We fit out shop doors and launch events for a maker of household appliances. We need a white, posable humanoid figure, without motors, that greets visitors and is built up from the shapes of three of its products.

1. The head is a round robot floor cleaner at life size, 335 mm across its shell and 82 mm high. The trunk is a round air purifier whose top slopes forward. Each foot is a square window cleaner with its carrying handle.
2. It stands about 1 m tall and weighs no more than 15 kg, so that one person can carry it.
3. One person sets the pose with bare hands and ordinary hand tools. The head turns 40° each way. The arms lift 100° forward and 70° sideways, twist 80° each way and bend 90° at the elbow. The knees bend 10° with both soles flat.
4. Once set, joints hold: hip, knee and ankle 15 N m; shoulder 3 N m, forward and sideways; arm twist and elbow 0.8 N m; neck 0.5 N m.
5. It stands free indoors. Upright with its arms down, it must not tip on a 10° slope. In any pose it must stay up on a level floor.
6. It also stands outdoors in sun, rain and frost, in gusts of 20 m/s. There we screw it from below, with M6 screws, to our steel plate, 600 mm square and 5 mm thick, which we drill to suit. Where no plate can lie, we strap it to a post.
7. Visitors pull a hand with 40 N, lean on the head's edge with 100 N and tread on a foot with 700 N.
8. Our crew must reach every joint on site with screwdrivers and hex keys.
9. We order ten a year. The maker is a model shop that has no steel moulds and does no welding; one fitter assembles each figure at a bench.

---

**Loads and layout**

1. **Two kinds of joint.** An arm weighs about 0.7 kg, so held level it puts about 1 N m on the shoulder; 3 N m leaves a margin. The legs must hold 15 N m. The arms therefore get preset friction and need no tool. The legs get clamps worked with a hex key.

2. **A metal skeleton inside plastic shells.** Load-bearing shells would save pieces, but a leg clamp needs about 4600 N. On a ring 36 outside and 22 inside that is 7 MPa, day and night, and ABS would creep. The weight therefore runs through aluminium: ankle posts, tubes of 25 x 2, a 6 mm hip plate and one spine. With 15 kg on one leg the hip plate sees 147 N x 97 mm, at most 60 MPa. A 100 N hand at the head's rim gives the spine 16.8 N m, about 30 MPa at its pin holes.

**Standing on two window cleaners**

3. **Weight in the soles.** Each foot has a 5 mm steel plate of about 1.56 kg that backs the whole sole. The estimated centre of mass is 388 mm up and 15 mm ahead of the ankles. The heels reach 97 mm behind them, so the figure tips backward at atan(112/388) = 16°. Without the plates the centre would rise to about 530 mm and the angle fall to about 11°, which leaves little for raised arms.

4. **Short leg travel.** Hips move 10°, knees 15° and ankles 7.5°. Upright is one stop of all six joints, so staff find it without measuring. The other stops keep the weight over the soles.

5. **Outdoors.** Four M6 threads in each ballast take the site's screws. A 20 m/s gust gives 240 Pa on about 0.23 m², roughly 30 N m at the floor. The 14 kg plate and the figure resist with about 70 N m. An eye bolt under the pelvis takes the strap.

6. **A deck that bears a tread.** The formed foot shell is only 2 mm thick. Crossed 2 mm ABS ribs stand on the ballast and carry its deck.

**Legs that lock at any angle**

7. **Flat friction faces.** Sixty face teeth would lock in 6° steps, too coarse for a 10° hip. Two aluminium lugs instead press on a phenolic disc: 4600 N x 0.3 x 14.8 mm = 20 N m.

8. **Springs under the bolt.** A plain 10 mm bolt stretches less than 0.01 mm at that force, so 0.25 mm of wear would free the joint. Three nested pairs of disc springs, set by 1.45 mm, lose about a sixth. One turn back leaves 750 N and 3.3 N m of drag, enough to pose the standing figure a pair of joints at a time. The key enters through a 7 mm hole in the side cap.

**Arms that stay where they are put**

9. **A swivel and a hinge in each ball.** Each spring stack lies under a screw tightened home on metal, so nobody has to adjust it.

| Axis | Spring force, radius | Lining alone | Needed |
|---|---|---|---|
| Shoulder forward | 715 N, 13.7 mm | 2.9 N m | 3 |
| Shoulder sideways | 510 N, 20.8 mm | 3.2 N m | 3 |
| Arm twist | 250 N, 13.7 mm | 1.0 N m | 0.8 |
| Elbow | 155 N, 20.8 mm | 0.97 N m | 0.8 |
| Neck | 155 N, 19 mm | 0.88 N m | 0.5 |

   The PTFE-faced thrust washer should bring the first to about 3.4 N m, and the rub of the pivot's collar the second to about 3.5.

10. **Arm strength.** With 40 N at the hand, 0.48 m from the friction face, the shoulder's 9.9 mm journal sees about 200 MPa. 6061, with a yield of 276, would leave little for the sharp corner at the journal's root, so the stub is 7075. The forward stop is a 6 mm dowel at 14 mm radius; it presses the printed fork with 40 x 410/14 = 1170 N, or 18 MPa. The hinge springs press on a metal brake plate, so no printed cheek has to bend.

**A floor cleaner that can be leaned on**

11. **Posts under the crown.** Four ABS posts pass the load to a four-armed plate 4 mm thick. With 100 N at the rim, 122 mm beyond the screw holes in its arms, the plate sees about 145 MPa, against a yield of 276. The chassis skin hangs below and is not meant to carry any of it.

12. **Rain.** A foam ring closes the neck gap. Drains of 6 mm empty the head, the neck well and the pelvis. There are no cables or hoses.

**Making ten a year**

- Nine large ABS shells are vacuum formed on eight tools; both feet share one. Walls lean about 3° or more, and the walls run on past their rims, mostly by 12 mm, for trimming.
- Forks, discs, joint covers and claws are printed in ASA; handles and toe bumpers in PETG. Forks lie with their cheeks upright, so that the load runs along the layers.
- Lugs, stubs and spine fittings are turned aluminium. Metal tubes are sawn and cross-drilled; glue and spring pins replace welds.
- Plates and ribs are laser cut. Linings, soles and corner guards are cut from sheet.
- Bought: disc springs, shoulder screws, lock nuts, dowels, spring pins, thrust washers, clinch nuts, magnets and the eye bolt.

**Assembly and service**

1. Build the feet: posts and ribs on the ballast, then the shell, then the ankle lug.
2. Press the stop dowels into the upper lugs, pin the lugs to the leg tubes, and join ankles and knees.
3. Glue and pin the spine's fittings, with the waist plate between them.
4. Bolt the spine to the hip plate. Hang the left leg first, while a straight driver still reaches its hip bolt; then the right.
5. Lower the pelvis and chest shells over the spine.
6. Build each arm on the bench, push it into the shoulder block and fit its one M6 screw.
7. Fit lid, neck and head, then close the joint covers.

For service, the magnetic hatch on the head uncovers the neck screw. The head lifts off, then the neck, and the lid's four screws are in reach.

**Check against the brief**

The model that follows still lacks two changes asked for below, the indoor plate and stronger shoulder springs. Both hold up the release.

- Appliance shapes: met; the head is 335 across its shell and 82 high.
- Height: met, 997 mm over the button on the head.
- Mass: met on estimate. The budget is 10.2 kg; the pieces add up nearer 11.7 kg, against 15 allowed. To be weighed.
- Posing by one person: to be tried.
- Travel: neck 45° each way, arm 120° forward and 80° sideways, twist 90° each way, elbow 100°, knee 15°. Met joint by joint, but not in every combination: near the trunk the arm must be lifted aside before it twists.
- Holding, legs: 20 N m, about 17 after wear; to be tested.
- Holding, shoulders: about 3.4 and 3.5 N m new, but only about 3.0 after 0.25 mm of wear. There is no margin, so both axes need stronger disc springs before release, sized to hold more than 3 N m when worn; then to be tested.
- Holding, twist, elbow and neck: above target on the linings alone; to be tested.
- 10° slope: 16° calculated; to be tested.
- Any pose on a level floor: with both soles flat, the weight stays an estimated 40 mm inside toes and heels; to be tested.
- Gust on the plate: about 13 N m on each ankle, against 15 required; to be tested.
- Strapped to a post: to be tested.
- Rain, sun and frost: to be tested.
- 40 N at the hand: missed when the figure stands free, since a level pull at shoulder height makes 31 N m and about 13 tips it. Indoors too, each figure must therefore be screwed to a steel plate 600 mm square and 5 mm thick, loose on the floor, which holds about 70 N m against 40 x 1.05 = 42 with the hand raised. The plate adds 14 kg, to be carried separately, and gives up the free stand that the brief asks for indoors, so the buyer has to agree to it before release. On the plate it should not topple, but with the hand raised as high as it goes each ankle would see nearly 20 N m, more than a worn joint holds. The brief asks 15 of it, and an ankle that slips meets its stop within 7.5°. That lean moves the figure's 11.7 kg about 40 mm forward, which adds 5 N m, and 42 + 5 = 47 is still under the plate's 70; to be tested. The shoulder's journal bears a single pull, with 200 MPa against a yield of about 500 for 7075; whether its sharp root stands repeated pulls must be worked out before release. The printed forks, discs and claws are to be tested.
- 100 N on the head: the plate is met by calculation. Between two posts the 2.2 mm crown has to bridge; its stress and sag there are still to be calculated, then tested. Standing free and posed leaning back or forward, the figure would tip under a hand on the edge on that side; the indoor plate prevents this too, as the edge then overhangs it by at most about 60 mm, or 6 N m.
- 700 N tread: the deck should sink about 1.5 mm; to be tested.
- Access with screwdrivers and hex keys: met, though an arm's swivel screw shows only once the hinge in the same ball is apart.
- No steel moulds, no welding: met.

The main weakness is a push. Standing free, the figure topples backward under about 13 N at the head. Indoors it belongs on the plate, and outdoors on the plate or on a strap.

design.py (build123d, millimetres) builds the pieces and their assembly, and ends with product, the parts list, where each made piece names the folder of its shop programs. Its other words: bodies: what moves as one, the first standing still; joins: how the copies of a body hold; joints: a tree, each at 0 in the pose drawn; stops: copies that meet at the end of a range; order: each copy with the way it comes from, and how far; show: about six seconds of the product at work; yearly: how many are made in a year; spec: the ratings, loads, sizes and flows of such a product; drives: what moves each axis; tools: tool points with their payload. Part 1 of 3:

FILE: design.py
"""A posable humanoid display figure: a floor cleaner's shell for a head, an air purifier's for a trunk and a window cleaner's
for each foot, on a metal skeleton. It has no motor; each of its fifteen axes is set by hand and held by friction."""

import math

from build123d import *


# ---------------------------------------------------------------- Skeleton
ANKLE_Z, LEG_LINK, HIP_X = 100, 200, 97
HIP_Z = ANKLE_Z + 2 * LEG_LINK
SHOULDER_X, SHOULDER_Z = 203, 765
UPPER_ARM, FOREARM = 200, 186
WAIST_Z, HEAD_Z = 677, 912
RIGHT, LEFT = -1, 1
SIDES = {RIGHT: "right", LEFT: "left"}

# Ranges from the upright stance with hanging arms
NECK_RANGE, SWING_RANGE, SPREAD_RANGE, TWIST_RANGE, ELBOW_RANGE = (-45, 45), (-45, 120), (0, 80), (-90, 90), (0, 100)
HIP_RANGE, KNEE_RANGE, ANKLE_RANGE = (-10, 0), (0, 15), (-7.5, 0)  # upright is one stop of each, and the other keeps the weight over the soles

NECK_POSE = 37
ARM_POSE = {RIGHT: dict(swing=0, spread=52, twist=-82, elbow=69), LEFT: dict(swing=12, spread=5, twist=32, elbow=52)}

# ---------------------------------------------------------------- Common to all limbs
BALL_R, BALL_BLEND, BALL_EDGE = 30, 8, 1
TUBE_D, TUBE_WALL = 45, 2
TUBE_BORE = TUBE_D - 2 * TUBE_WALL
SOCKET_L = 31  # from a ball's centre to the end of its grey neck
STEM_D, STEM_L = 16, 38  # the stem that leaves a ball, and where it ends
CAP_H, CAP_EDGE = 8, 6  # the rounded cap that begins each tube
TUBE_TOP = STEM_L + CAP_H
SEAM = 0.5
LEAD = 0.5  # lead-in chamfer
FIT, PRINT_FIT, CUT_FIT = 0.2, 0.4, 0.4  # play on the diameter of turned, of printed and of laser-cut pieces
RUN_FIT = 0.1  # and of journals and pivots
PIN_D, PIN_BORE, PIN_LONG, PIN_SHORT = 5, 3, 36, 26  # spring pins
STOP_D, STOP_L, STOP_PLAY = 6, 12, 0.4  # the neck's hardened stop dowel
STOP_SLOT, NECK_STOP_SLOT = 3.6, 5.6  # the depth of the stop slots in the legs and in the neck
DOWEL_IN = 6  # the dowels of the neck and the arms stand on the floor of a hole this deep
STOP_OUT = STOP_L - DOWEL_IN
BOND = 0.1  # play round a dowel, for its retaining compound
DRAIN_D = 6  # rain leaves the head and the trunk by these holes
LINING = 1  # friction washers
M4_CLEAR, M6_CLEAR, M8_CLOSE = 4.5, 6.6, 8.4
CLINCH_HOLE = 5.4  # M4
END_WASHER, THICK_WASHER = (15, 5.3, 1.2), (23, 8.4, 4)  # ISO 7093 M5 and DIN 6340 M8: outside, bore, thickness
SHOULDER_SCREWS = {8: (6, 1, 11, 13, 5.5, 4), 10: (8, 1.25, 13, 16, 7, 5)}  # ISO 7379, by shoulder: thread, its pitch and length; head, its height and key
LOCK_NUTS = {6: (10, 5.2, 1.8), 8: (13, 6.8, 2.4)}  # ISO 7040, by thread: across flats, and the heights of hexagon and collar
SINK_D = {d: 2.24 * d for d in (4, 6)}  # countersinks for ISO 10642 heads
TAPPER_D, TAPPER_PILOT, TAPPER_CLEAR = 2.9, 2.3, 3.4  # thread-forming screws

# ---------------------------------------------------------------- Leg joints
LUG_R, UPPER_LUG_T, LOWER_LUG_T = 18, 12, 10  # friction face 36 across
LUG_RELIEF_D, LUG_RELIEF = 22, 0.5  # a lower lug bears on the rim of its face only
LOCK_D, LOCK_L, LOCK_SEAT = 10, 25, 7.5  # the shoulder of the lock bolt, and its bore in the upper lug, whose floor it never meets
LOCK_THREAD, LOCK_STACK = SHOULDER_SCREWS[LOCK_D][0], 8  # the springs' height in a locked joint
NUT_SLOT_W, NUT_SLOT = LOCK_NUTS[LOCK_THREAD][0] + FIT, 2.5  # across the upper lug's back; it keeps the nut from turning
LUG_FLANK = 30  # degrees of the cone from a lower lug's head to its stem
LUG_CUT = LUG_R + 1  # each lug is halved this far from the pivot
UPPER_BACK, LOWER_BACK = LINING / 2 + UPPER_LUG_T, LINING / 2 + LOWER_LUG_T
LUG_STOP_R, LUG_PIN_D, LUG_PIN_L = 11.5, 6, 16  # two hardened stop dowels face each other across the pivot
LUG_PIN_PRESS, LUG_STOP_PLAY = 0.01, 0.2  # they are tight in the upper lug, and run in the lower lug's slots
CORE_D, CORE_WALL = 25, 2
LUG_SPIGOT_D, LUG_SPIGOT_L = CORE_D - 2 * CORE_WALL - FIT, 30
LUG_BORE_D, LUG_BORE_L = 14, 24  # the spigots are hollow
UPPER_SEAT, LOWER_SEAT = 34, STEM_L + 3  # from the pivot to the shoulders on which the cores stop
PIN_IN = LUG_SPIGOT_L / 2
CORE_L = LEG_LINK - UPPER_SEAT - LOWER_SEAT
SLEEVE_L = LEG_LINK - TUBE_TOP - SOCKET_L - SEAM
RING_L = 26
COVER_ROOM, COVER_SPLIT = 22.5, 0.4  # the room in a ball clears the lower lug's flank
COVER_SCREW_X, COVER_SCREW_Z, COVER_SEAT, COVER_NOTCH = 17, 26, 6, 6.2
SIDE_CAP_X, SIDE_CAP_NECK_D, SIDE_CAP_FLANGE_D = 20, 32, 36
SIDE_CAP_NECK_L, SIDE_CAP_FLANGE_T = 3, 4
SIDE_CAP_ROOMS = [(17, 27), (25, 20.5)]  # for the bolt's head and for its springs: diameter, and floor from the ball's centre
KEY_HOLE = 7  # a hex key of 5 reaches the lock bolt through the cap on the figure's right

# ---------------------------------------------------------------- Arm joints: a swivel and a hinge in each ball
DISC_W, FORK_PLAY = 28, 0.6
FORK_GAP = DISC_W + 2 * FORK_PLAY
FORK_RIM = SOCKET_L - 1.5  # where a fork's neck steps down to its hub
HUB_D, HUB_END, HUB_FLOOR = 39.6, 69, 50
SPRING_ROOM_D = 20.8  # it guides the springs onto the journal
BUSH_D, BUSH_L, BUSH_FLANGE_D, BUSH_FLANGE_T = 14, 20, 20, 1.5
JOURNAL_D, THRUST_T = 10, 1.5
SWIVEL_STACK, HINGE_STACK = 4.8, 4.6  # the room that is left to the springs once their screw is home
STUB_FACE = HUB_END + LINING
SPRING_SEAT = HUB_FLOOR - BUSH_FLANGE_T - THRUST_T
JOURNAL_END = SPRING_SEAT - SWIVEL_STACK
END_SCREW_D, END_THREAD, END_HOLE = 5, 12.5, 15  # in the end of each journal
STUB_FLANGE_T, SWIVEL_WASHER_D = 9, 39
SWIVEL_STOP_R, SWIVEL_PIN_D, SWIVEL_PIN_L, PRINT_STOP_PLAY = 14, 6, 18, 0.8
SWIVEL_PIN_OUT = SWIVEL_PIN_L - DOWEL_IN
PLUG_D, PLUG_L, PLUG_WALL, PLUG_FLOOR = TUBE_BORE - FIT, 22, 3, 6  # spigots in the arm tubes
PLUG_SCREW_IN = 13
UPPER_TUBE_WALL = 3  # bored out from both ends, which leaves a step for the twist stub
HINGE_RING_D, HINGE_RING_BORE, HINGE_RING_T, RING_SEAT = 46, 37, 2, 1.6
BRAKE_T, BRAKE_FLAT, BRAKE_HUB_D, BRAKE_L = 2.5, 21, 14, 11.5  # the metal plate in the front cheek, on which the ring rubs
BRAKE_FACE = DISC_W / 2 - RING_SEAT + HINGE_RING_T
PIVOT_D, PIVOT_L, PIVOT_SINK = 8, 40, 2.2  # the shoulder of the pivot screw, and its seat in the brake plate
PIVOT_HEAD = PIVOT_L - PIVOT_SINK - BRAKE_FACE
PIVOT_COLLAR_D, PIVOT_ROOM_D = 18, 18.25  # the collar slides in the rear cheek
PIVOT_COLLAR_L = PIVOT_HEAD - HINGE_STACK - DISC_W / 2
HINGE_STOP_R, HINGE_STOP_D, HINGE_STOP_L, HINGE_STOP_TOP = 14, 5, 45, 23.5  # the stop screw is carried by both cheeks
STEM_ROOT, STEM_PIN = 8, 14.5  # the stem's end and its pin, from the pivot
SPRINGS = {  # DIN 2093 disc springs: layers in series, discs nested in each, outside, bore, thickness, and the stack's height free and as set
    "leg": (3, 2, 23, 10.2, 1.25, 9.45, LOCK_STACK),
    "swing": (5, 1, 20, 10.2, 0.8, 6.75, SWIVEL_STACK), "twist": (7, 1, 20, 10.2, 0.5, 8.05, SWIVEL_STACK), "neck": (5, 1, 20, 10.2, 0.5, 5.75, SWIVEL_STACK),
    "spread": (5, 1, 18, 8.2, 0.7, 6.25, HINGE_STACK), "elbow": (9, 1, 16, 8.2, 0.4, 8.1, HINGE_STACK)}
UPPER_TUBE_L = UPPER_ARM - TUBE_TOP - SOCKET_L - 2 * SEAM
CLAW_R, CLAW_BORE_R, CLAW_W, CLAW_CROWN, WRIST = 30, 24, 30, 2, 33
CLAW_MOUTH, CLAW_TIP, CLAW_EDGE = 80, 8, 1.2  # the mouth in degrees
FOREARM_TUBE_L = FOREARM - TUBE_TOP - WRIST

# ---------------------------------------------------------------- Feet
FOOT_W, FOOT_L, FOOT_CORNER, FOOT_EDGE, FOOT_DRAFT, FOOT_WALL = 218, 226, 16, 7, 3, 2
FOOT_RIM, DECK_Z = 4, 40
ANKLE_AT, TOE_IN = (-28, 17), 4  # the ankle on a left foot, from its middle
DISH_D, DISH_DEPTH, DISH_Y = 100, 9, -4
SOLE_T, SOLE_INSET, BALLAST_T = 2, 3, 5  # the ballast fills the housing's rim and backs the whole sole
HEEL_WINDOW, HEEL_WINDOW_Y = (130, 50, 12), 70  # it moves the ballast's weight toward the toes
ANKLE_POST_D, ANKLE_PCD, ANKLE_THREAD, ANKLE_HOLE = 30, 18, 13, 16
POST_D, POST_THREAD, POST_HOLE, FOOT_POSTS = 14, 14, 17, 160
RIB_T, RIB_INNER = 2, 56  # crossed ribs under the deck: the inner ones frame the dish, and the outer ones lie against the posts
BASE_SCREW_D, BASE_SCREWS, BASE_SCREW_ROOM = 6, (150, 80), 10  # tapped holes in the ballast for a base plate, and their holes in the sole
HANDLE_BASE, HANDLE_TOP, HANDLE_H, HANDLE_W, HANDLE_Y = 144, 112, 27, 56, -2
HANDLE_GAP, HANDLE_BAR, HANDLE_EDGE, HANDLE_SCREWS = 104, 13, 3, 122
HANDLE_BOSS_D, HANDLE_BOSS_IN = 39, 14
SHELL_PLAY = 3  # on the diameter, where the skeleton passes through a shell that is located elsewhere
TOE_T, TOE_L, TOE_TOP, TOE_EDGE = 5, 56, 38, 3
GUARD_T, GUARD_Z, GUARD_L = 10, 2, 22

# ---------------------------------------------------------------- Frame
HIP_PLATE_Z = HIP_Z + UPPER_SEAT
HIP_PLATE_L, HIP_PLATE_W, HIP_PLATE_T, HIP_PLATE_EAR = 234, 56, 6, (90, 28)
PILOT_D, PILOT_FLATS, PILOT_L = 16, 13, 5  # the frame lugs and the spine's foot are keyed in the hip plate
PILOT_SCREW_D, PILOT_THREAD, PILOT_HOLE = 8, 15, 17
SPINE_FOOT_D, SPINE_FOOT_T = 36, 6
FLOOR_SCREWS = (110, 40)
TETHER_Y, TETHER_HOLE, SPINE_SCREW_HOLE = 36, 22, 27  # the eye hangs under the pelvis, clear of its floor
SPINE_COLLAR_D, SPINE_COLLAR_T, SPINE_COLLAR_PCD, SPINE_HUB_D, SPINE_HUB_H = 72, 6, 62, 36, 14
SPINE_PILOT_D, PLATE_T = 52, 2  # what sits on this pilot passes over the neck journal
WAIST_PLATE_D, WAIST_PCD, WAIST_SCREWS, WAIST_OPENING = 256, 236, 6, 210  # the shells pass over the finished spine
WAIST_WINDOW_D, WAIST_WINDOW_PCD = 64, 160
BLOCK_D, BLOCK_W, BLOCK_END_D, BLOCK_L, BLOCK_SEAT_D, BLOCK_SEAT_L = 40, 40, 26, 100, 16, 30
SHANK_D, SEAT_PLAY, LIP_D, LIP_T = 20, 0.05, 44, 2  # the shoulder stub's shank, and the lip on which its white boss stops
SWING_MID = sum(SWING_RANGE) / 2

# ---------------------------------------------------------------- Trunk
TRIM = 12
PELVIS_H, PELVIS_WALL, PELVIS_EDGE = 117, 2, 8
PELVIS_TOP_R, PELVIS_MID_R, PELVIS_MID_H, PELVIS_RIM_R, PELVIS_BOW = 139, 165, 45, 171, 380
FLOOR_R, FLOOR_H, FLOOR_EDGE, FLOOR_WALL = 167.5, 32, 8, 2.1  # its rim makes the rounded band under the pelvis
FLOOR_FLAT_R, FLOOR_RISE, FLOOR_LEG_HOLE = 130, 17, 40
FLOOR_DRAIN_PCD = 240  # two drains, before and behind the hip plate, where the floor is lowest as the trunk leans
FLOOR_Z = HIP_PLATE_Z - FLOOR_WALL
CHEST_WAIST_R, CHEST_RIM_R, CHEST_EDGE, CHEST_WALL = 136, 162, 7, 1.8
CHEST_RIM_Y, CHEST_RIM_Z, CHEST_SLOPE = -4, 805, 13  # the chest's top slopes forward
BOSS_END, BOSS_HOLE = SOCKET_L + 2 * SEAM, TUBE_D + SHELL_PLAY  # the boss rides on the shoulder stub, clear of the chest
BOSS_L = STUB_FACE + STUB_FLANGE_T - LIP_T - BOSS_END
LID_R, LID_LAP, LID_SHOULDER, LID_EDGE, LID_TOP_R, LID_H, LID_WALL = 166, 4, 10, 14, 120, 31, 2.1
LID_OPENING = 152
COLLAR_R, COLLAR_H, COLLAR_EDGE, COLLAR_WALL = 115, 10, 4, 1.8
GRILLE_R, GRILLE_H, GRILLE_RIBS, GRILLE_RIB_T, GRILLE_RIB_L = 114.5, 5, 72, 3, 8
LID_PCD, WELL_RIBS, WELL_RIB_W = 194, 3, 10  # the lid is screwed to ribs of the neck well
WELL_D, WELL_WALL, COLLAR_OPENING = 136, 2, 144
WELL_Z, WELL_FLOOR_T, WELL_FLANGE_D = 820, 3, 164
NECK_D, NECK_WALL, NECK_GAP, NECK_SPIGOT_H = 110, 2, 3.4, 8
FOAM_D, FOAM_BORE, FOAM_T = 120, 100, 5  # under the head; the neck's rim squeezes it by a third
CONTACT_L, CONTACT_W, CONTACT_T, CONTACT_PITCH = 35, 7, 0.5, 15
PELVIS_CONTACT_H = 12

# ---------------------------------------------------------------- Head
HEAD_R, HEAD_H, HEAD_SEAM = 167.5, 82, 52
CROWN_R, CROWN_SKIRT, CROWN_BLEND, CROWN_EDGE, CROWN_WALL = 149, 9, 16, 12, 2.2
HATCH_D, HATCH_T, HATCH_SINK, HATCH_RAMP, HATCH_OPENING, HATCH_NOTCH = 150, 0.6, 1.5, 6, 110, 16  # over the neck's screw
HATCH_EDGE = 0.2  # its edges are brushed round
MAGNET_D, MAGNET_T, MAGNET_PCD = 10, 3, 130
SHEET_T, COATS = 2, 0.1  # room for paint and glue between two faces
CHASSIS_FRONT_R, CHASSIS_DRAFT, CHASSIS_EDGE, CHASSIS_STEP_R, CHASSIS_WALL = 150, 3, 5, 7, 1.8
WELL_H, WELL_CORNER, WELL_DRAFT = 20, 12, 6
CHASSIS_WELLS = [(-112, 0, 42, 86), (112, 0, 42, 86), (0, -98, 100, 48)]  # two wheel wells and the battery's
HEAD_POST_R, HEAD_POST_W, HEAD_POST_T, HEAD_POST_KNEE, HEAD_DRAIN_AT = 125, 16, 10, 144, (0, 120)
BUMPER_ARC, WINDOW_ARC, WINDOW_H, WINDOW_CORNER, WINDOW_LAP = 180, 136, 13, 10, 8
STRIP_ARC, STRIP_H, STRIP_CORNER = 86, 9, 8
RETAINER_W, RETAINER_T, RETAINER_ARC, RETAINER_SCREWS = 12, 8, 172, 6
HEAD_CONTACT_H = 16
LENS_D, LENS_SHANK_D, LENS_SHANK_L, LENS_RIM, LENS_H, LENS_SPREAD, BUTTON_Y = 14, 10, 4, 0.6, 3, 69, -124
HEAD_PLATE_T, HEAD_ARM_ROOT, HEAD_ARM_TIP, HEAD_PCD, HEAD_OPENING = 4, 40, 22, 90, 52  # the plate's four arms carry the posts
NECK_HUB_D, NECK_HUB_H, NECK_HUB_PCD, NECK_JOURNAL_D, NECK_STOP_R = 50, 30, 38, 25, 19

# ---------------------------------------------------------------- Heights and planes that follow from these
HEAD_FLOOR = SHEET_T + COATS + CHASSIS_WALL
HEAD_DECK = HEAD_FLOOR + HEAD_PLATE_T
NECK_FACE_Z = HEAD_Z + HEAD_FLOOR - NECK_HUB_H - LINING
HIP_PLATE_TOP = HIP_PLATE_Z + HIP_PLATE_T
SPINE_Z, SPINE_TOP = HIP_PLATE_TOP + SPINE_FOOT_T, NECK_FACE_Z - STUB_FLANGE_T
WAIST_PLATE_Z = WAIST_Z - PELVIS_WALL - PLATE_T
SPINE_COLLARS_Z, SPINE_COLLAR_PIN = (WAIST_PLATE_Z, WELL_Z - WELL_FLOOR_T), SPINE_COLLAR_T + SPINE_HUB_H / 2
SPINE_PINS_Z = (*[z - SPINE_COLLAR_PIN for z in SPINE_COLLARS_Z], SHOULDER_Z, SPINE_Z + PIN_IN, SPINE_TOP - PIN_IN)
CHEST_TOP = Pos(0, CHEST_RIM_Y, CHEST_RIM_Z) * Rot(CHEST_SLOPE, 0, 0)
COLLAR_AT = CHEST_TOP * Pos(0, 0, LID_H)
WELL_AT = COLLAR_AT.inverse() * Pos(0, 0, WELL_Z)
COLLAR_TOP = GRILLE_H + COLLAR_H
LID_OPENING_Y, COLLAR_OPENING_Y = (WELL_AT.position.Y + (z - WELL_AT.position.Z) * math.tan(math.radians(CHEST_SLOPE)) for z in (0, COLLAR_TOP - COLLAR_WALL))
BALLAST_TOP = SOLE_T + BALLAST_T
DISH_R = (DISH_D**2 / 4 + DISH_DEPTH**2) / (2 * DISH_DEPTH)
DISH_CENTRE_Z = DECK_Z - DISH_DEPTH + DISH_R
ANKLE_ON_FOOT = Pos(*ANKLE_AT) * Rot(0, 0, TOE_IN)
LUG_TURN = Rot(0, 0, 180)  # every lock bolt's head faces the figure's right
RETAINER_R = HEAD_R - SHEET_T - RETAINER_W / 2
PANE_ARC, CONTACT_ARC = WINDOW_ARC + 2 * math.degrees(WINDOW_LAP / HEAD_R), math.degrees(CONTACT_L / HEAD_R)
BASE = (Align.CENTER, Align.CENTER, Align.MIN)
TOP = (Align.CENTER, Align.CENTER, Align.MAX)


# ================================================================ Sketches and features that many pieces use
def tan(degrees):
    return math.tan(math.radians(degrees))


def polar(r, degrees):
    return r * math.cos(math.radians(degrees)), r * math.sin(math.radians(degrees))


def circle_of(pcd, count, start=0):
    return [polar(pcd / 2, start + k * 360 / count) for k in range(count)]


def corners_of(w, h):
    return [(x * w / 2, y * h / 2) for x in (-1, 1) for y in (-1, 1)]


def section(corners, plane=Plane.XZ):
    """A polygon through corners (u, v); a third number rounds that corner."""
    with BuildSketch(plane) as sketch:
        Polygon(*[c[:2] for c in corners], align=None)
        for u, v, *radius in corners:
            if radius:
                fillet(sketch.vertices().sort_by_distance((u, v, 0))[0], radius[0])
    return sketch.sketch


def shell_section(corners, inset=0):
    """Half of a round shell's outer body, or of the room that lies inset inside it."""
    with BuildSketch(Plane.XZ) as sketch:
        add(section([*corners, *[(-c[0], *c[1:]) for c in reversed(corners)]], Plane.XY))
        if inset:
            offset(amount=-inset)
        split(bisect_by=Plane.YZ)
    return sketch.sketch


def slot_ends(radius, start, end, play=STOP_PLAY):
    """The angles of a stop slot's end centres, such that its pin meets the ends at start and end."""
    short = math.degrees(play / 2 / radius)
    return start + short, end - short


def stop_slot(plane, radius, start, end, pin=STOP_D, play=STOP_PLAY):
    first, last = slot_ends(radius, start, end, play)
    with BuildSketch(plane) as sketch:
        with BuildLine(mode=Mode.PRIVATE) as path:
            CenterArc((0, 0), radius, first, last - first)
        SlotArc(path.line.edge(), pin + play)
    return sketch.sketch


def band(inner, outer, arc, z=0):
    """A sector of a ring, centred on the front."""
    with BuildSketch(Plane.XY.offset(z)) as sketch:
        with BuildLine():
            ends = [[polar(r, -90 + way * arc / 2) for way in (-1, 0, 1)] for r in (inner, outer)]
            ThreePointArc(*ends[0])
            ThreePointArc(*ends[1])
            Line(ends[0][0], ends[1][0])
            Line(ends[0][2], ends[1][2])
        make_face()
    return sketch.sketch


def cross_hole(d, z, heading=90):
    """A hole across the z axis; heading is its direction from +x."""
    with Locations(Pos(0, 0, z) * Rot(0, 0, heading) * Rot(0, 90, 0)):
        Cylinder(d / 2, 2 * BALL_R, mode=Mode.SUBTRACT)


def pin_hole(z, across):
    """A spring pin's hole through a hub of that diameter, with a lead-in at the front."""
    with Locations(Pos(0, -across / 2, z) * Rot(90, 0, 0)):
        CounterSinkHole(PIN_D / 2, PIN_D / 2 + LEAD, across + PIN_D, 90)


def rear_hole(d, z):
    """A hole through the wall toward +y only."""
    with Locations(Pos(0, 0, z) * Rot(-90, 0, 0)):
        Cylinder(d / 2, BALL_R, align=BASE, mode=Mode.SUBTRACT)


def sink(d, depth):
    """A blind hole, down from each current location."""
    Cylinder(d / 2, depth, align=TOP, mode=Mode.SUBTRACT)


def holes(d, places, z=0, depth=None):
    """Upright holes: right through, or depth down from z."""
    with Locations(*[(x, y, z) for x, y in places]):
        sink(d, depth) if depth else Hole(d / 2)


def holes_up(d, places, z, depth):
    """Blind holes, depth up from z."""
    with Locations(*[(x, y, z) for x, y in places]):
        Cylinder(d / 2, depth, align=BASE, mode=Mode.SUBTRACT)


def pilot(z):
    """Corners of a pilot that stands on a shoulder at z, and enters the hip plate."""
    return [(PILOT_D / 2, z), (PILOT_D / 2, z + PILOT_L - LEAD), (PILOT_D / 2 - LEAD, z + PILOT_L), (0, z + PILOT_L)]


def key_pilot(z):
    """Cuts that pilot's two flats and its tapped hole."""
    with Locations(*[(way * (PILOT_FLATS + PILOT_D) / 2, 0, z) for way in (-1, 1)]):
        Box(PILOT_D, PILOT_D, PILOT_L, align=BASE, mode=Mode.SUBTRACT)
    holes(PILOT_SCREW_D, [(0, 0)], z + PILOT_L, PILOT_HOLE)


def tube(d, wall, length, pins=(), screws=()):
    """A length of tube standing on z = 0, with pin holes right through and screw holes in its rear wall."""
    with BuildPart() as part:
        with BuildSketch():
            Circle(d / 2)
            Circle(d / 2 - wall, mode=Mode.SUBTRACT)
        extrude(amount=length)
        for z in pins:
            cross_hole(PIN_D, z)
        for z in screws:
            rear_hole(TAPPER_CLEAR, z)
    return part.part


def washer(d, bore, t, stop_r=None, pin=STOP_D):
    with BuildPart() as part:
        with BuildSketch():
            Circle(d / 2)
            Circle(bore / 2, mode=Mode.SUBTRACT)
            if stop_r:
                with Locations((stop_r, 0)):
                    Circle((pin + CUT_FIT) / 2, mode=Mode.SUBTRACT)
        extrude(amount=t)
    return part.part


def other_hand(left):
    with BuildPart() as part:
        add(left)
        mirror(about=Plane.YZ, mode=Mode.REPLACE)
    return part.part


# ================================================================ Feet, each about the middle of its sole
def foot_outline(z, grow=0):
    """The plan of a foot housing at height z."""
    grow -= (z - FOOT_RIM) * tan(FOOT_DRAFT)
    with BuildSketch(Plane.XY.offset(z)) as sketch:
        RectangleRounded(FOOT_W + 2 * grow, FOOT_L + 2 * grow, FOOT_CORNER + grow)
    return sketch.sketch


def foot_body(inset=0):
    with BuildPart() as part:
        extrude(foot_outline(FOOT_RIM - TRIM, -inset), DECK_Z - inset - FOOT_RIM + TRIM, taper=FOOT_DRAFT)
        fillet(part.faces().sort_by(Axis.Z)[-1].edges(), FOOT_EDGE - inset)
        with Locations((0, DISH_Y, DISH_CENTRE_Z)):
            Sphere(DISH_R + inset, mode=Mode.SUBTRACT)
    return part.part


HANDLE_SCREWS_AT = [(way * HANDLE_SCREWS / 2, HANDLE_Y) for way in (-1, 1)]


def make_left_foot_housing():
    with BuildPart() as part:
        add(foot_body())
        add(foot_body(FOOT_WALL), mode=Mode.SUBTRACT)
        split(bisect_by=Plane.XY.offset(FOOT_RIM))
        holes(HANDLE_BOSS_D + 2 * SEAM, [ANKLE_AT])
        holes(TAPPER_CLEAR, HANDLE_SCREWS_AT)
    return part.part


def make_right_foot_housing():
    return other_hand(make_left_foot_housing())


def make_left_handle():
    top, under = DECK_Z + HANDLE_H, DECK_Z + HANDLE_H - HANDLE_BAR
    half = [(HANDLE_GAP / 2 - HANDLE_BAR / 2, under, 6), (HANDLE_GAP / 2, DECK_Z), (HANDLE_BASE / 2, DECK_Z), (HANDLE_BASE / 2, DECK_Z + HANDLE_EDGE + 1, 6),
            (HANDLE_TOP / 2, top, 6)]
    with BuildPart() as part:
        extrude(section([*half, *[(-c[0], *c[1:]) for c in reversed(half)]], Plane.XZ.offset(-HANDLE_Y)), HANDLE_W / 2, both=True)
        fillet([e for f in part.faces().filter_by(Plane.XZ) for e in f.edges() if e.center().Z > DECK_Z + 1], HANDLE_EDGE)
        with Locations(ANKLE_ON_FOOT * Pos(0, 0, top)):  # the boss that covers the ankle post
            Cylinder(HANDLE_BOSS_D / 2, HANDLE_H + HANDLE_BOSS_IN, align=TOP)
            Hole((ANKLE_POST_D + SHELL_PLAY) / 2)
        holes_up(TAPPER_PILOT, HANDLE_SCREWS_AT, DECK_Z, 12)
    return part.part


def make_right_handle():
    return other_hand(make_left_handle())


GUARDS_AT = [Pos(way * (FOOT_W / 2 - FOOT_CORNER), FOOT_CORNER - FOOT_L / 2, GUARD_Z) * Rot(0, 0, 45 * (way - 1)) for way in (-1, 1)]


def make_toe_bumper():
    front = -FOOT_L / 2 - TOE_T
    with BuildPart() as part:
        extrude(foot_outline(FOOT_RIM, TOE_T), TOE_TOP - FOOT_RIM)
        split(bisect_by=Plane.XZ.offset(-front - TOE_L))
        fillet(part.faces().sort_by(Axis.Z)[-1].edges(), TOE_EDGE)
        extrude(foot_outline(FOOT_RIM, FIT), TOE_TOP - FOOT_RIM, taper=FOOT_DRAFT, mode=Mode.SUBTRACT)
        with Locations(*[(way * (FOOT_W / 2 + TOE_T), front, GUARD_Z) for way in (-1, 1)]):  # notches for the corner guards
            Box(2 * (GUARD_L + SEAM), 2 * (GUARD_L + SEAM), GUARD_T, align=BASE, mode=Mode.SUBTRACT)
    return part.part


def make_corner_guard():
    """Drawn about the centre of the corner that it wraps."""
    inner, outer = FOOT_CORNER + FIT, FOOT_CORNER + TOE_T + SEAM
    tail = GUARD_L - FOOT_CORNER - TOE_T
    with BuildPart() as part:
        extrude(section([(-tail, -outer), (outer, -outer, outer), (outer, tail), (inner, tail), (inner, -inner, inner), (-tail, -inner)], Plane.XY), GUARD_T)
    return part.part


ANKLE_BOLTS = circle_of(ANKLE_PCD, 3, 90)
ANKLE_BOLTS_AT = [tuple((ANKLE_ON_FOOT * LUG_TURN * Pos(*p)).position)[:2] for p in ANKLE_BOLTS]
FOOT_POSTS_AT, BASE_SCREWS_AT = corners_of(FOOT_POSTS, FOOT_POSTS), corners_of(*BASE_SCREWS)


def sole_plan():
    with BuildSketch() as sketch:
        RectangleRounded(FOOT_W - 2 * SOLE_INSET, FOOT_L - 2 * SOLE_INSET, FOOT_CORNER - SOLE_INSET)
        with Locations((0, HEEL_WINDOW_Y)):
            RectangleRounded(*HEEL_WINDOW, mode=Mode.SUBTRACT)
    return sketch.sketch


def make_left_ballast():
    with BuildPart() as part:
        extrude(sole_plan(), BALLAST_T)
        for size, clear, places in ((6, M6_CLEAR, ANKLE_BOLTS_AT), (4, M4_CLEAR, FOOT_POSTS_AT)):
            with Locations(*[Pos(*p) * Rot(180, 0, 0) for p in places]):
                CounterSinkHole(clear / 2, SINK_D[size] / 2, counter_sink_angle=90)
        holes(BASE_SCREW_D, BASE_SCREWS_AT)
    return part.part


def make_right_ballast():
    return other_hand(make_left_ballast())


def make_sole():
    """For the left foot; turned over, for the right. Its holes leave the ballast's screws and tapped holes within reach."""
    with BuildPart() as part:
        extrude(sole_plan(), SOLE_T)
        holes(POST_D, FOOT_POSTS_AT)
        holes(ANKLE_PCD + SINK_D[6] + 2, [ANKLE_AT])
        holes(BASE_SCREW_ROOM, BASE_SCREWS_AT)
    return part.part


def make_foot_post():
    """Tapped M4 from below; the housing is glued on its top."""
    with BuildPart() as part:
        Cylinder(POST_D / 2, DECK_Z - FOOT_WALL - BALLAST_TOP, align=BASE)
        holes_up(4, [(0, 0)], 0, POST_HOLE)
    return part.part


RIB_H, RIB_OUTER = DECK_Z - FOOT_WALL - COATS - BALLAST_TOP, (FOOT_POSTS + POST_D + RIB_T) / 2 + SEAM
RIBS_AT = (-RIB_OUTER, -RIB_INNER, RIB_INNER, RIB_OUTER)


def foot_rib(across, slots, slot_z):
    """A rib that stands on the ballast and carries the deck from wall to wall. x is its length and y its height; its half-lap slots begin at slot_z"""
    low = across / 2 - FOOT_WALL - SEAM - (BALLAST_TOP - FOOT_RIM) * tan(FOOT_DRAFT)
    high, corner = low - RIB_H * tan(FOOT_DRAFT), FOOT_EDGE - FOOT_WALL
    with BuildPart() as part:
        with BuildSketch():
            add(section([(-low, 0), (low, 0), (high, RIB_H, corner), (-high, RIB_H, corner)], Plane.XY))
            with Locations(*[(x, slot_z) for x in slots]):
                Rectangle(RIB_T + FIT, RIB_H / 2, align=(Align.CENTER, Align.MIN), mode=Mode.SUBTRACT)
        extrude(amount=RIB_T / 2, both=True)
    return part.part


def make_long_rib():
    return foot_rib(FOOT_L, RIBS_AT, RIB_H / 2)


def make_keel_rib():
    """The long rib in the middle, which follows the dish."""
    with BuildPart() as part:
        add(make_long_rib())
        holes(2 * (DISH_R + FOOT_WALL + COATS), [(DISH_Y, DISH_CENTRE_Z - BALLAST_TOP)])
    return part.part


def make_cross_rib():
    return foot_rib(FOOT_W, (0, *RIBS_AT), 0)


# ================================================================ Legs; the pieces of a joint lie about its pivot, the x axis
def lug_spigot(way, seat):
    """Corners of a lug's spigot, from its shoulder to its end; way is 1 for one that points up."""
    r, end = LUG_SPIGOT_D / 2, seat + LUG_SPIGOT_L
    return [(x, way * z) for x, z in ((CORE_D / 2, seat), (r, seat), (r, end - 2 * LEAD), (r - 2 * LEAD, end), (0, end))]


def hollow_spigot(way, seat):
    with Locations(Pos(0, 0, way * (seat + LUG_SPIGOT_L)) * Rot(90 - 90 * way, 0, 0)):
        sink(LUG_BORE_D, LUG_BORE_L)


def halve_lug(way, back):
    """Cuts the friction face and the back of a lug whose head lies toward way on x, and whose spigot points away from way on z."""
    with Locations((way * (LINING / 2 - LUG_R), 0, way * (2 * LUG_R - LUG_CUT))):
        Box(2 * LUG_R, 4 * LUG_R, 4 * LUG_R, mode=Mode.SUBTRACT)
    with Locations((way * (back + LUG_R), 0, 0)):
        Box(2 * LUG_R, 4 * LUG_R, 2 * LUG_CUT, mode=Mode.SUBTRACT)


LUG_PINS_Z = (LUG_STOP_R, -LUG_STOP_R)


def upper_lug(end):
    """end: the corners beyond its neck."""
    with BuildPart() as part:
        Sphere(LUG_R)
        revolve(section([(0, 0), (CORE_D / 2, 0), *end]), Axis.Z)
        halve_lug(-1, UPPER_BACK)
        with Locations(Pos(-LINING / 2, 0, 0) * Rot(0, 90, 0)):
            CounterBoreHole(M8_CLOSE / 2, (LOCK_D + RUN_FIT) / 2, LOCK_SEAT, UPPER_LUG_T)
        with Locations((-UPPER_BACK, 0, 0)):
            Box(2 * NUT_SLOT, 2 * LUG_R, NUT_SLOT_W, mode=Mode.SUBTRACT)
        for z in LUG_PINS_Z:
            cross_hole(LUG_PIN_D - LUG_PIN_PRESS, z, heading=0)
    return part.part


def make_upper_lug():
    with BuildPart() as part:
        add(upper_lug(lug_spigot(1, UPPER_SEAT)))
        hollow_spigot(1, UPPER_SEAT)
        cross_hole(PIN_D, UPPER_SEAT + PIN_IN)
    return part.part


FRAME_LUG_END = [(CORE_D / 2, UPPER_SEAT), *pilot(UPPER_SEAT)]


def make_frame_lug():
    """The upper lug of a hip."""
    with BuildPart() as part:
        add(upper_lug(FRAME_LUG_END))
        key_pilot(UPPER_SEAT)
    return part.part


LUG_TANGENT = polar(LUG_R, -LUG_FLANK)
LUG_STEM_Z = LUG_TANGENT[1] - (LUG_TANGENT[0] - STEM_D / 2) / tan(LUG_FLANK)
LOWER_LUG_END = [(CORE_D / 2, -STEM_L), *lug_spigot(-1, LOWER_SEAT)]
POST_END = BALLAST_TOP - ANKLE_Z
ANKLE_LUG_END = [(ANKLE_POST_D / 2, -STEM_L), (ANKLE_POST_D / 2, POST_END + LEAD), (ANKLE_POST_D / 2 - LEAD, POST_END), (0, POST_END)]


def lower_lug(travel, end):
    """travel: how far it turns about its own -x, under the upper lug's stop pins. end: the corners beyond its stem."""
    face = Plane.YZ.offset(LINING / 2)
    with BuildPart() as part:
        with BuildSketch(Plane.XZ):
            with BuildLine():
                RadiusArc((0, LUG_R), LUG_TANGENT, LUG_R)
                Polyline(LUG_TANGENT, (STEM_D / 2, LUG_STEM_Z), (STEM_D / 2, -STEM_L), *end, (0, LUG_R))
            make_face()
        revolve(axis=Axis.Z)
        halve_lug(1, LOWER_BACK)
        cross_hole(LOCK_D + RUN_FIT, 0, heading=0)
        with BuildSketch(face):
            Circle(LUG_RELIEF_D / 2)
        extrude(amount=LUG_RELIEF, mode=Mode.SUBTRACT)
        for upright in (90, 270):
            slot = stop_slot(face, LUG_STOP_R, upright + travel[0], upright + travel[1], LUG_PIN_D, LUG_STOP_PLAY)
            extrude(slot, STOP_SLOT, dir=(1, 0, 0), mode=Mode.SUBTRACT)
    return part.part


def core_lug(travel):
    """A lower lug that is pinned into a leg core."""
    with BuildPart() as part:
        add(lower_lug(travel, LOWER_LUG_END))
        hollow_spigot(-1, LOWER_SEAT)
        cross_hole(PIN_D, -LOWER_SEAT - PIN_IN)
    return part.part


def make_lower_lug():
    return core_lug(HIP_RANGE)


def make_knee_lug():
    return core_lug(KNEE_RANGE)


def make_ankle_lug():
    """Its post stands on the ballast."""
    with BuildPart() as part:
        add(lower_lug(ANKLE_RANGE, ANKLE_LUG_END))
        holes_up(6, ANKLE_BOLTS, POST_END, ANKLE_HOLE)
    return part.part


def make_lock_disc():
    with BuildPart() as part:
        add(washer(2 * LUG_R, LOCK_D + CUT_FIT, LINING))
        holes(LUG_PIN_D + CUT_FIT, [(z, 0) for z in LUG_PINS_Z])
    return part.part


def make_leg_core():
    return tube(CORE_D, CORE_WALL, CORE_L, pins=[PIN_IN, CORE_L - PIN_IN])


def make_leg_sleeve():
    return tube(TUBE_D, TUBE_WALL, SLEEVE_L)


def tube_cap(length):
    """Corners of the rounded cap that begins a tube, and of its plug, from the cap's edge to the plug's end."""
    end = -TUBE_TOP - length
    return [(TUBE_D / 2, -STEM_L, CAP_EDGE), (TUBE_D / 2, -TUBE_TOP), (PLUG_D / 2, -TUBE_TOP), (PLUG_D / 2, end + LEAD), (PLUG_D / 2 - LEAD, end)]


LEG_CAP, LEG_CAP_BORE = tube_cap(RING_L - CAP_H), CORE_D + FIT


def make_leg_cap():
    bore, end = LEG_CAP_BORE / 2, LEG_CAP[-1][1]
    with BuildPart() as part:
        revolve(section([(bore, -STEM_L), *LEG_CAP, (bore + LEAD, end), (bore, end + LEAD)]), Axis.Z)
        cross_hole(PIN_D + FIT, -LOWER_SEAT - PIN_IN)
    return part.part


def make_leg_ring():
    with BuildPart() as part:
        with BuildSketch(Plane.XY.offset(SOCKET_L + SEAM)):
            Circle((TUBE_BORE - PRINT_FIT) / 2)
            Circle((CORE_D + PRINT_FIT) / 2, mode=Mode.SUBTRACT)
        extrude(amount=RING_L)
        chamfer(part.edges().filter_by(GeomType.CIRCLE), LEAD)
        cross_hole(PIN_D + PRINT_FIT, UPPER_SEAT + PIN_IN)
    return part.part


SIDE_CAP_R = math.sqrt(BALL_R**2 - (SIDE_CAP_X + LEAD) ** 2)
SIDE_CAP_BACK = SIDE_CAP_X - SIDE_CAP_NECK_L - SIDE_CAP_FLANGE_T
COVER_SCREWS_AT = [Pos(way * COVER_SCREW_X, 0, COVER_SCREW_Z) * Rot(-90, 0, 0) for way in (-1, 1)]


def ball_section(*top):
    """Half of a ball that blends into a neck as wide as the tubes; top: the corners beyond the neck."""
    waist = math.sqrt(BALL_R**2 - TUBE_D**2 / 4)
    with BuildSketch(Plane.XZ) as sketch:
        with BuildLine():
            ThreePointArc((0, -BALL_R), (BALL_R, 0), (TUBE_D / 2, waist))
            Polyline((TUBE_D / 2, waist), *top, (0, -BALL_R))
        make_face()
        fillet(sketch.vertices().sort_by_distance((TUBE_D / 2, waist, 0))[0], BALL_BLEND)
    return sketch.sketch


def joint_cover():
    """The grey ball of a leg joint, before it is halved."""
    play, far = PRINT_FIT / 2, BALL_R + 1
    inner, outer = SIDE_CAP_X - SIDE_CAP_NECK_L + play, SIDE_CAP_X - play
    seat = [(0, 0), (SIDE_CAP_FLANGE_D / 2 + play, 0), (SIDE_CAP_FLANGE_D / 2 + play, inner), (SIDE_CAP_NECK_D / 2 + play, inner), (SIDE_CAP_NECK_D / 2 + play, outer),
            (SIDE_CAP_R + SEAM, outer), (SIDE_CAP_R + SEAM, far), (0, far)]
    with BuildPart() as part:
        revolve(ball_section((TUBE_D / 2, SOCKET_L), (0, SOCKET_L)), Axis.Z)
        Sphere(COVER_ROOM, mode=Mode.SUBTRACT)
        Cylinder(CORE_D / 2, far, align=BASE, mode=Mode.SUBTRACT)
        for way in (-1, 1):  # lips that hold the side caps
            revolve(section([(way * x, r) for r, x in seat], Plane.XY), Axis.X, mode=Mode.SUBTRACT)
        with BuildSketch():  # the slot in which the stem swings
            SlotCenterToCenter(2 * BALL_R * tan(KNEE_RANGE[1]), STEM_D + 4, rotation=90)
        extrude(amount=-far, mode=Mode.SUBTRACT)
        fillet([e for e in part.edges(Select.LAST) if e.center().Z < -COVER_ROOM and e.center().length > BALL_R - 0.1], BALL_EDGE)
    return part.part


def make_cover_front():
    with BuildPart() as part:
        add(joint_cover())
        split(bisect_by=Plane.XZ.offset(COVER_SPLIT / 2))
        with Locations(*COVER_SCREWS_AT):
            sink(TAPPER_PILOT, 9)
    return part.part


def make_cover_rear():
    with BuildPart() as part:
        add(joint_cover())
        split(bisect_by=Plane.XZ.offset(-COVER_SPLIT / 2), keep=Keep.BOTTOM)
        with Locations(*[at * Pos(0, 0, BALL_R) for at in COVER_SCREWS_AT]):
            sink(TAPPER_CLEAR, BALL_R)
        with BuildSketch(Plane.XZ.offset(-COVER_SEAT)):  # notches for the screws' heads
            with Locations(*[(way * (COVER_SCREW_X + COVER_NOTCH), COVER_SCREW_Z) for way in (-1, 1)]):
                SlotCenterToCenter(2 * COVER_NOTCH, COVER_NOTCH)
        extrude(amount=-BALL_R, mode=Mode.SUBTRACT)
    return part.part


def make_side_cap():
    """Its axis is z, and the ball's centre its origin."""
    flange = SIDE_CAP_X - SIDE_CAP_NECK_L
    with BuildPart() as part:
        with BuildSketch(Plane.XZ):
            with BuildLine():
                RadiusArc((0, BALL_R), (SIDE_CAP_R, SIDE_CAP_X + LEAD), BALL_R)
                Polyline((SIDE_CAP_R, SIDE_CAP_X + LEAD), (SIDE_CAP_R, SIDE_CAP_X), (SIDE_CAP_NECK_D / 2, SIDE_CAP_X), (SIDE_CAP_NECK_D / 2, flange),
                         (SIDE_CAP_FLANGE_D / 2, flange), (SIDE_CAP_FLANGE_D / 2, SIDE_CAP_BACK), (0, SIDE_CAP_BACK), (0, BALL_R))
            make_face()
        revolve(axis=Axis.Z)
        for d, floor in SIDE_CAP_ROOMS:
            holes_up(d, [(0, 0)], 0, floor)
    return part.part


def make_key_cap():
    """The side cap over a lock bolt. It lets the key in, and keeps the slackened bolt from coming out"""
    with BuildPart() as part:
        add(make_side_cap())
        holes(KEY_HOLE, [(0, 0)])
    return part.part


# ================================================================ Arms; the pieces of a ball lie about its centre, with the swivel on z and the hinge on y
ALONG_PIVOT = Rot(-90, 0, 0)
BRAKE_AT = ALONG_PIVOT * Pos(0, 0, -BRAKE_FACE)
PIVOT_THREAD, _, PIVOT_THREAD_L, *_ = SHOULDER_SCREWS[PIVOT_D]


def brake_outline(plane, play=0):
    """A brake plate's flange, with the flat that clocks it in its pocket."""
    with BuildSketch(plane) as sketch:
        Circle((HINGE_RING_D + play) / 2)
        with Locations((0, -BRAKE_FLAT - play / 2)):
            Rectangle(HINGE_RING_D, HINGE_RING_D, align=(Align.CENTER, Align.MAX), mode=Mode.SUBTRACT)
    return sketch.sketch


FORK_HUB = [(TUBE_D / 2, FORK_RIM), (HUB_D / 2, FORK_RIM + (TUBE_D - HUB_D) / 2), (HUB_D / 2, HUB_END - LEAD), (HUB_D / 2 - LEAD, HUB_END), (0, HUB_END)]


def shoulder_section():
    """Half of a ball that runs on a tangent to its neck's rim: printed cheeks need thick roots, with no waist"""
    tangent = polar(BALL_R, math.degrees(math.atan2(FORK_RIM, TUBE_D / 2) - math.acos(BALL_R / math.hypot(FORK_RIM, TUBE_D / 2))))
    with BuildSketch(Plane.XZ) as sketch:
        with BuildLine():
            ThreePointArc((0, -BALL_R), (BALL_R, 0), tangent)
            Polyline(tangent, *FORK_HUB, (0, -BALL_R))
        make_face()
    return sketch.sketch


def fork(outline, travel):
    """The grey cheeks of an arm's ball, on a hub that swivels. outline: its half section. travel: the ends of its stop slot."""
    with BuildPart() as part:
        revolve(outline, Axis.Z)
        with BuildPart(mode=Mode.SUBTRACT):  # the slot, whose floor follows the disc
            Sphere(BALL_R + FORK_PLAY)
            with Locations((0, 0, TUBE_D / 2)):
                Box(3 * BALL_R, 3 * BALL_R, 2 * BALL_R, align=TOP)
            Box(3 * BALL_R, FORK_GAP, 3 * BALL_R, mode=Mode.INTERSECT)
        fillet([e for cheek in part.faces().filter_by(Plane.XZ) for e in cheek.edges() if e.center().Z < TUBE_D / 2 - 0.1], BALL_EDGE)
        holes_up(SPRING_ROOM_D, [(0, 0)], 0, HUB_FLOOR)
        holes(BUSH_D, [(0, 0)], HUB_END, HUB_END - HUB_FLOOR)
        extrude(stop_slot(Plane.XY.offset(HUB_END), SWIVEL_STOP_R, *travel, SWIVEL_PIN_D, PRINT_STOP_PLAY), SWIVEL_PIN_OUT, dir=(0, 0, -1), mode=Mode.SUBTRACT)
        with Locations(ALONG_PIVOT * Pos(0, 0, BALL_R)):  # the collar, the springs and the pivot screw come in from behind
            sink(PIVOT_ROOM_D, BALL_R)
        extrude(brake_outline(Plane(BRAKE_AT), PRINT_FIT), BRAKE_T, dir=(0, -1, 0), mode=Mode.SUBTRACT)
        with Locations(BRAKE_AT):
            sink(BRAKE_HUB_D + PRINT_FIT, BRAKE_L + SEAM)
            sink(M6_CLEAR, PIVOT_SINK + PIVOT_THREAD_L + SEAM)
        with Locations(Pos(0, 0, HINGE_STOP_R) * ALONG_PIVOT * Pos(0, 0, BALL_R)):
            sink(HINGE_STOP_D + PRINT_FIT, BALL_R + HINGE_STOP_L - HINGE_STOP_TOP + 1)
    return part.part


def make_shoulder_fork():
    return fork(shoulder_section(), [angle - SWING_MID for angle in SWING_RANGE])


def make_elbow_fork():
    return fork(ball_section(*FORK_HUB), TWIST_RANGE)


def disc(travel):
    """The white middle of an arm's ball. travel: how far its stem turns from straight."""
    with BuildPart() as part:
        Sphere(BALL_R)
        Box(3 * BALL_R, DISC_W, 3 * BALL_R, mode=Mode.INTERSECT)
        with BuildSketch(Plane.XZ.offset(DISC_W / 2)):  # the friction ring's seat, in its front
            Circle((HINGE_RING_D + PRINT_FIT) / 2)
            Circle((HINGE_RING_BORE - PRINT_FIT) / 2, mode=Mode.SUBTRACT)
        extrude(amount=-RING_SEAT, mode=Mode.SUBTRACT)
        extrude(stop_slot(Plane.XZ, HINGE_STOP_R, 90 - travel[1], 90 - travel[0], HINGE_STOP_D, PRINT_STOP_PLAY), DISC_W, both=True, mode=Mode.SUBTRACT)
        cross_hole(PIVOT_D + PRINT_FIT, 0)
        holes(STEM_D + PRINT_FIT, [(0, 0)], -STEM_ROOT, BALL_R)
        cross_hole(PIN_D, -STEM_PIN)
    return part.part


def make_shoulder_disc():
    return disc((90 - SPREAD_RANGE[1], 90 - SPREAD_RANGE[0]))


def make_left_shoulder_disc():
    return other_hand(make_shoulder_disc())


def make_elbow_disc():
    return disc(ELBOW_RANGE)


def make_hinge_ring():
    return washer(HINGE_RING_D, HINGE_RING_BORE, HINGE_RING_T)

BRAKE_BACK = [(BRAKE_HUB_D / 2 - LEAD, -BRAKE_L), (BRAKE_HUB_D / 2, LEAD - BRAKE_L), (BRAKE_HUB_D / 2, -BRAKE_T), (HINGE_RING_D / 2, -BRAKE_T)]


def make_brake_plate():
    """Its friction face is z = 0."""
    with BuildPart() as part:
        extrude(brake_outline(Plane.XY), BRAKE_T, dir=(0, 0, -1))
        revolve(section([(0, -BRAKE_L), *BRAKE_BACK[:-1], (0, -BRAKE_T)]), Axis.Z)
        sink(PIVOT_D + RUN_FIT, PIVOT_SINK)
        holes(PIVOT_THREAD, [(0, 0)])
        holes(HINGE_STOP_D, [(0, -HINGE_STOP_R)])
    return part.part


PIVOT_COLLAR = [(PIVOT_COLLAR_D / 2 - LEAD, 0), (PIVOT_COLLAR_D / 2, LEAD), (PIVOT_COLLAR_D / 2, PIVOT_COLLAR_L)]


def make_pivot_collar():
    """It carries the pivot's rear end, and hands the springs' force to the disc."""
    with BuildPart() as part:
        revolve(section([(0, 0), *PIVOT_COLLAR, (0, PIVOT_COLLAR_L)]), Axis.Z)
        holes(PIVOT_D + RUN_FIT, [(0, 0)])
    return part.part


def make_swivel_washer():
    return washer(SWIVEL_WASHER_D, JOURNAL_D + CUT_FIT, LINING, SWIVEL_STOP_R, SWIVEL_PIN_D)


BUSH_R = (BUSH_D - RUN_FIT) / 2
BUSH_OUTSIDE = [(BUSH_R - LEAD, BUSH_L), (BUSH_R, BUSH_L - LEAD), (BUSH_R, BUSH_FLANGE_T), (BUSH_FLANGE_D / 2, BUSH_FLANGE_T), (BUSH_FLANGE_D / 2, 0)]
BUSH_BORE = [(JOURNAL_D / 2 + LEAD, BUSH_L), (JOURNAL_D / 2, BUSH_L - LEAD), (JOURNAL_D / 2, 0)]


def make_swivel_bush():
    """Its flange stands on z = 0."""
    with BuildPart() as part:
        revolve(section([*BUSH_OUTSIDE[::-1], *BUSH_BORE]), Axis.Z)
    return part.part


ARM_STEM = [(STEM_D / 2 - LEAD, -STEM_ROOT), (STEM_D / 2, -STEM_ROOT - LEAD), (STEM_D / 2, -STEM_L, 2), *tube_cap(PLUG_L)]
PLUG_BORE, STEM_FLOOR = PLUG_D - 2 * PLUG_WALL, -STEM_L - PLUG_FLOOR


def make_arm_stem():
    with BuildPart() as part:
        revolve(section([(0, -STEM_ROOT), *ARM_STEM, (0, ARM_STEM[-1][1])]), Axis.Z)
        holes(PLUG_BORE, [(0, 0)], STEM_FLOOR, 2 * PLUG_L)
        cross_hole(PIN_D, -STEM_PIN)
        rear_hole(TAPPER_PILOT, -TUBE_TOP - PLUG_SCREW_IN)
    return part.part


def journal(d, length, start=0):
    """Corners of a journal that hangs under a friction face at z = 0, from its tip up to start."""
    return [(d / 2 - LEAD, -length), (d / 2, LEAD - length), (d / 2, -start)]


def stub(nose, tail, dowel_d, dowel_at):
    """A swivel's fixed half, tapped in its tip. nose and tail: its corners under and over the friction face."""
    tip = nose[0][1]
    with BuildPart() as part:
        revolve(section([(0, tip), *nose, *tail, (0, tail[-1][1])]), Axis.Z)
        holes_up(END_SCREW_D, [(0, 0)], tip, END_HOLE)
        holes_up(dowel_d + BOND, [dowel_at], 0, DOWEL_IN)
    return part.part


ARM_NOSE = journal(JOURNAL_D - RUN_FIT, STUB_FACE - JOURNAL_END)
SHANK_END = SHOULDER_X - STUB_FACE - BLOCK_L / 2
SEAT_R, SEAT_END = (BLOCK_SEAT_D - SEAT_PLAY) / 2, SHANK_END + BLOCK_SEAT_L - 1
SHOULDER_PLUG = [(PLUG_D / 2 - LEAD, 0), (PLUG_D / 2, LEAD), (PLUG_D / 2, STUB_FLANGE_T - LIP_T), (LIP_D / 2, STUB_FLANGE_T - LIP_T)]
SHOULDER_SHANK = [(LIP_D / 2, STUB_FLANGE_T), (SHANK_D / 2, STUB_FLANGE_T, 2), (SHANK_D / 2, SHANK_END)]
SHOULDER_SEAT = [(SEAT_R, SHANK_END), (SEAT_R, SEAT_END - 2 * LEAD), (SEAT_R - 2 * LEAD, SEAT_END)]
TWIST_PLUG = [(PLUG_D / 2, 0), (PLUG_D / 2, PLUG_L - LEAD / 2), (PLUG_D / 2 - LEAD / 2, PLUG_L)]
SHOULDER_DOWEL_AT, TWIST_DOWEL_AT = (SWIVEL_STOP_R, 0), (0, -SWIVEL_STOP_R)


def make_shoulder_stub():
    """One piece from the shoulder block to the fork. Its M6 hole is tapped right through, so that it serves either side."""
    with BuildPart() as part:
        add(stub(ARM_NOSE, SHOULDER_PLUG + SHOULDER_SHANK + SHOULDER_SEAT, SWIVEL_PIN_D, SHOULDER_DOWEL_AT))
        cross_hole(6, SHANK_END + BLOCK_SEAT_L / 2, heading=0)
    return part.part


def make_twist_stub():
    with BuildPart() as part:
        add(stub(ARM_NOSE, TWIST_PLUG, SWIVEL_PIN_D, TWIST_DOWEL_AT))
        holes(PLUG_BORE, [(0, 0)], PLUG_L, PLUG_L - STUB_FLANGE_T)
        rear_hole(TAPPER_PILOT, PLUG_SCREW_IN)
    return part.part


STUB_IN = STUB_FACE - SOCKET_L - 2 * SEAM
UPPER_TUBE_STEPS = (STUB_IN + PLUG_L, UPPER_TUBE_L - PLUG_L - 1)
UPPER_TUBE_SCREWS = (STUB_IN + PLUG_SCREW_IN, UPPER_TUBE_L - PLUG_SCREW_IN)
FOREARM_TUBE_SCREWS = (PLUG_SCREW_IN, FOREARM_TUBE_L - PLUG_SCREW_IN)


def make_upper_arm_tube():
    with BuildPart() as part:
        add(tube(TUBE_D, UPPER_TUBE_WALL, UPPER_TUBE_L, screws=UPPER_TUBE_SCREWS))
        holes_up(TUBE_BORE, [(0, 0)], 0, UPPER_TUBE_STEPS[0])
        holes_up(TUBE_BORE, [(0, 0)], UPPER_TUBE_STEPS[1], UPPER_TUBE_L)
    return part.part


def make_forearm_tube():
    return tube(TUBE_D, TUBE_WALL, FOREARM_TUBE_L, screws=FOREARM_TUBE_SCREWS)


def make_claw():
    """An open ring about y, on a wrist that plugs into the forearm."""
    plug, end = (TUBE_BORE - PRINT_FIT) / 2, WRIST + PLUG_L
    with BuildPart() as part:
        with BuildSketch():
            with BuildLine():
                ThreePointArc((CLAW_R - CLAW_CROWN, -CLAW_W / 2), (CLAW_R, 0), (CLAW_R - CLAW_CROWN, CLAW_W / 2))
                Polyline((CLAW_R - CLAW_CROWN, CLAW_W / 2), (0, CLAW_W / 2), (0, -CLAW_W / 2), (CLAW_R - CLAW_CROWN, -CLAW_W / 2))
            make_face()
        revolve(axis=Axis.Y)
        revolve(section([(0, CLAW_BORE_R - 4), (CLAW_W / 2 - 2, CLAW_BORE_R - 4), (TUBE_D / 2, WRIST - 2, 4), (TUBE_D / 2, WRIST), (plug, WRIST),
                         (plug, end - LEAD), (plug - LEAD, end), (0, end)]), Axis.Z)
        with BuildSketch(Plane.XZ):
            Circle(CLAW_BORE_R)
            Polygon((0, 0), polar(2 * CLAW_R, -90 - CLAW_MOUTH / 2), polar(2 * CLAW_R, -90 + CLAW_MOUTH / 2), align=None)
        extrude(amount=CLAW_R, both=True, mode=Mode.SUBTRACT)
        fillet(part.edges().filter_by(GeomType.LINE).filter_by(lambda e: e.center().Z < 0 and abs(abs(e.center().Y) - CLAW_W / 2) < 0.01), CLAW_TIP)
        fillet([e for e in part.edges() if e.center().Z < -CLAW_R / 2 and abs(e.center().X) > 5 and abs(e.center().Y) < 1], CLAW_EDGE)
        with Locations(Pos(0, 0, WRIST + PLUG_SCREW_IN) * ALONG_PIVOT * Pos(0, 0, plug)):
            sink(TAPPER_PILOT, 10)
    return part.part


# ================================================================ Frame
HIPS_AT = [(side * HIP_X, 0) for side in SIDES]


def make_hip_plate():
    x, y, (ear_w, ear_l) = HIP_PLATE_L / 2, HIP_PLATE_W / 2, HIP_PLATE_EAR
    with BuildPart() as part:
        with BuildSketch():
            add(section([(-x, -y, 12), (x, -y, 12), (x, y, 12), (ear_w / 2, y, 20), (0, y + ear_l, 14), (-ear_w / 2, y, 20), (-x, y, 12)], Plane.XY))
            with BuildSketch(mode=Mode.PRIVATE) as keyhole:
                Circle((PILOT_D + CUT_FIT) / 2)
                Rectangle(PILOT_FLATS + FIT, 2 * PILOT_D, mode=Mode.INTERSECT)
            with Locations((0, 0), *HIPS_AT):
                add(keyhole.sketch, mode=Mode.SUBTRACT)
        extrude(amount=HIP_PLATE_T)
        holes(4, corners_of(*FLOOR_SCREWS))
        holes(M6_CLEAR, [(0, TETHER_Y)])
    return part.part
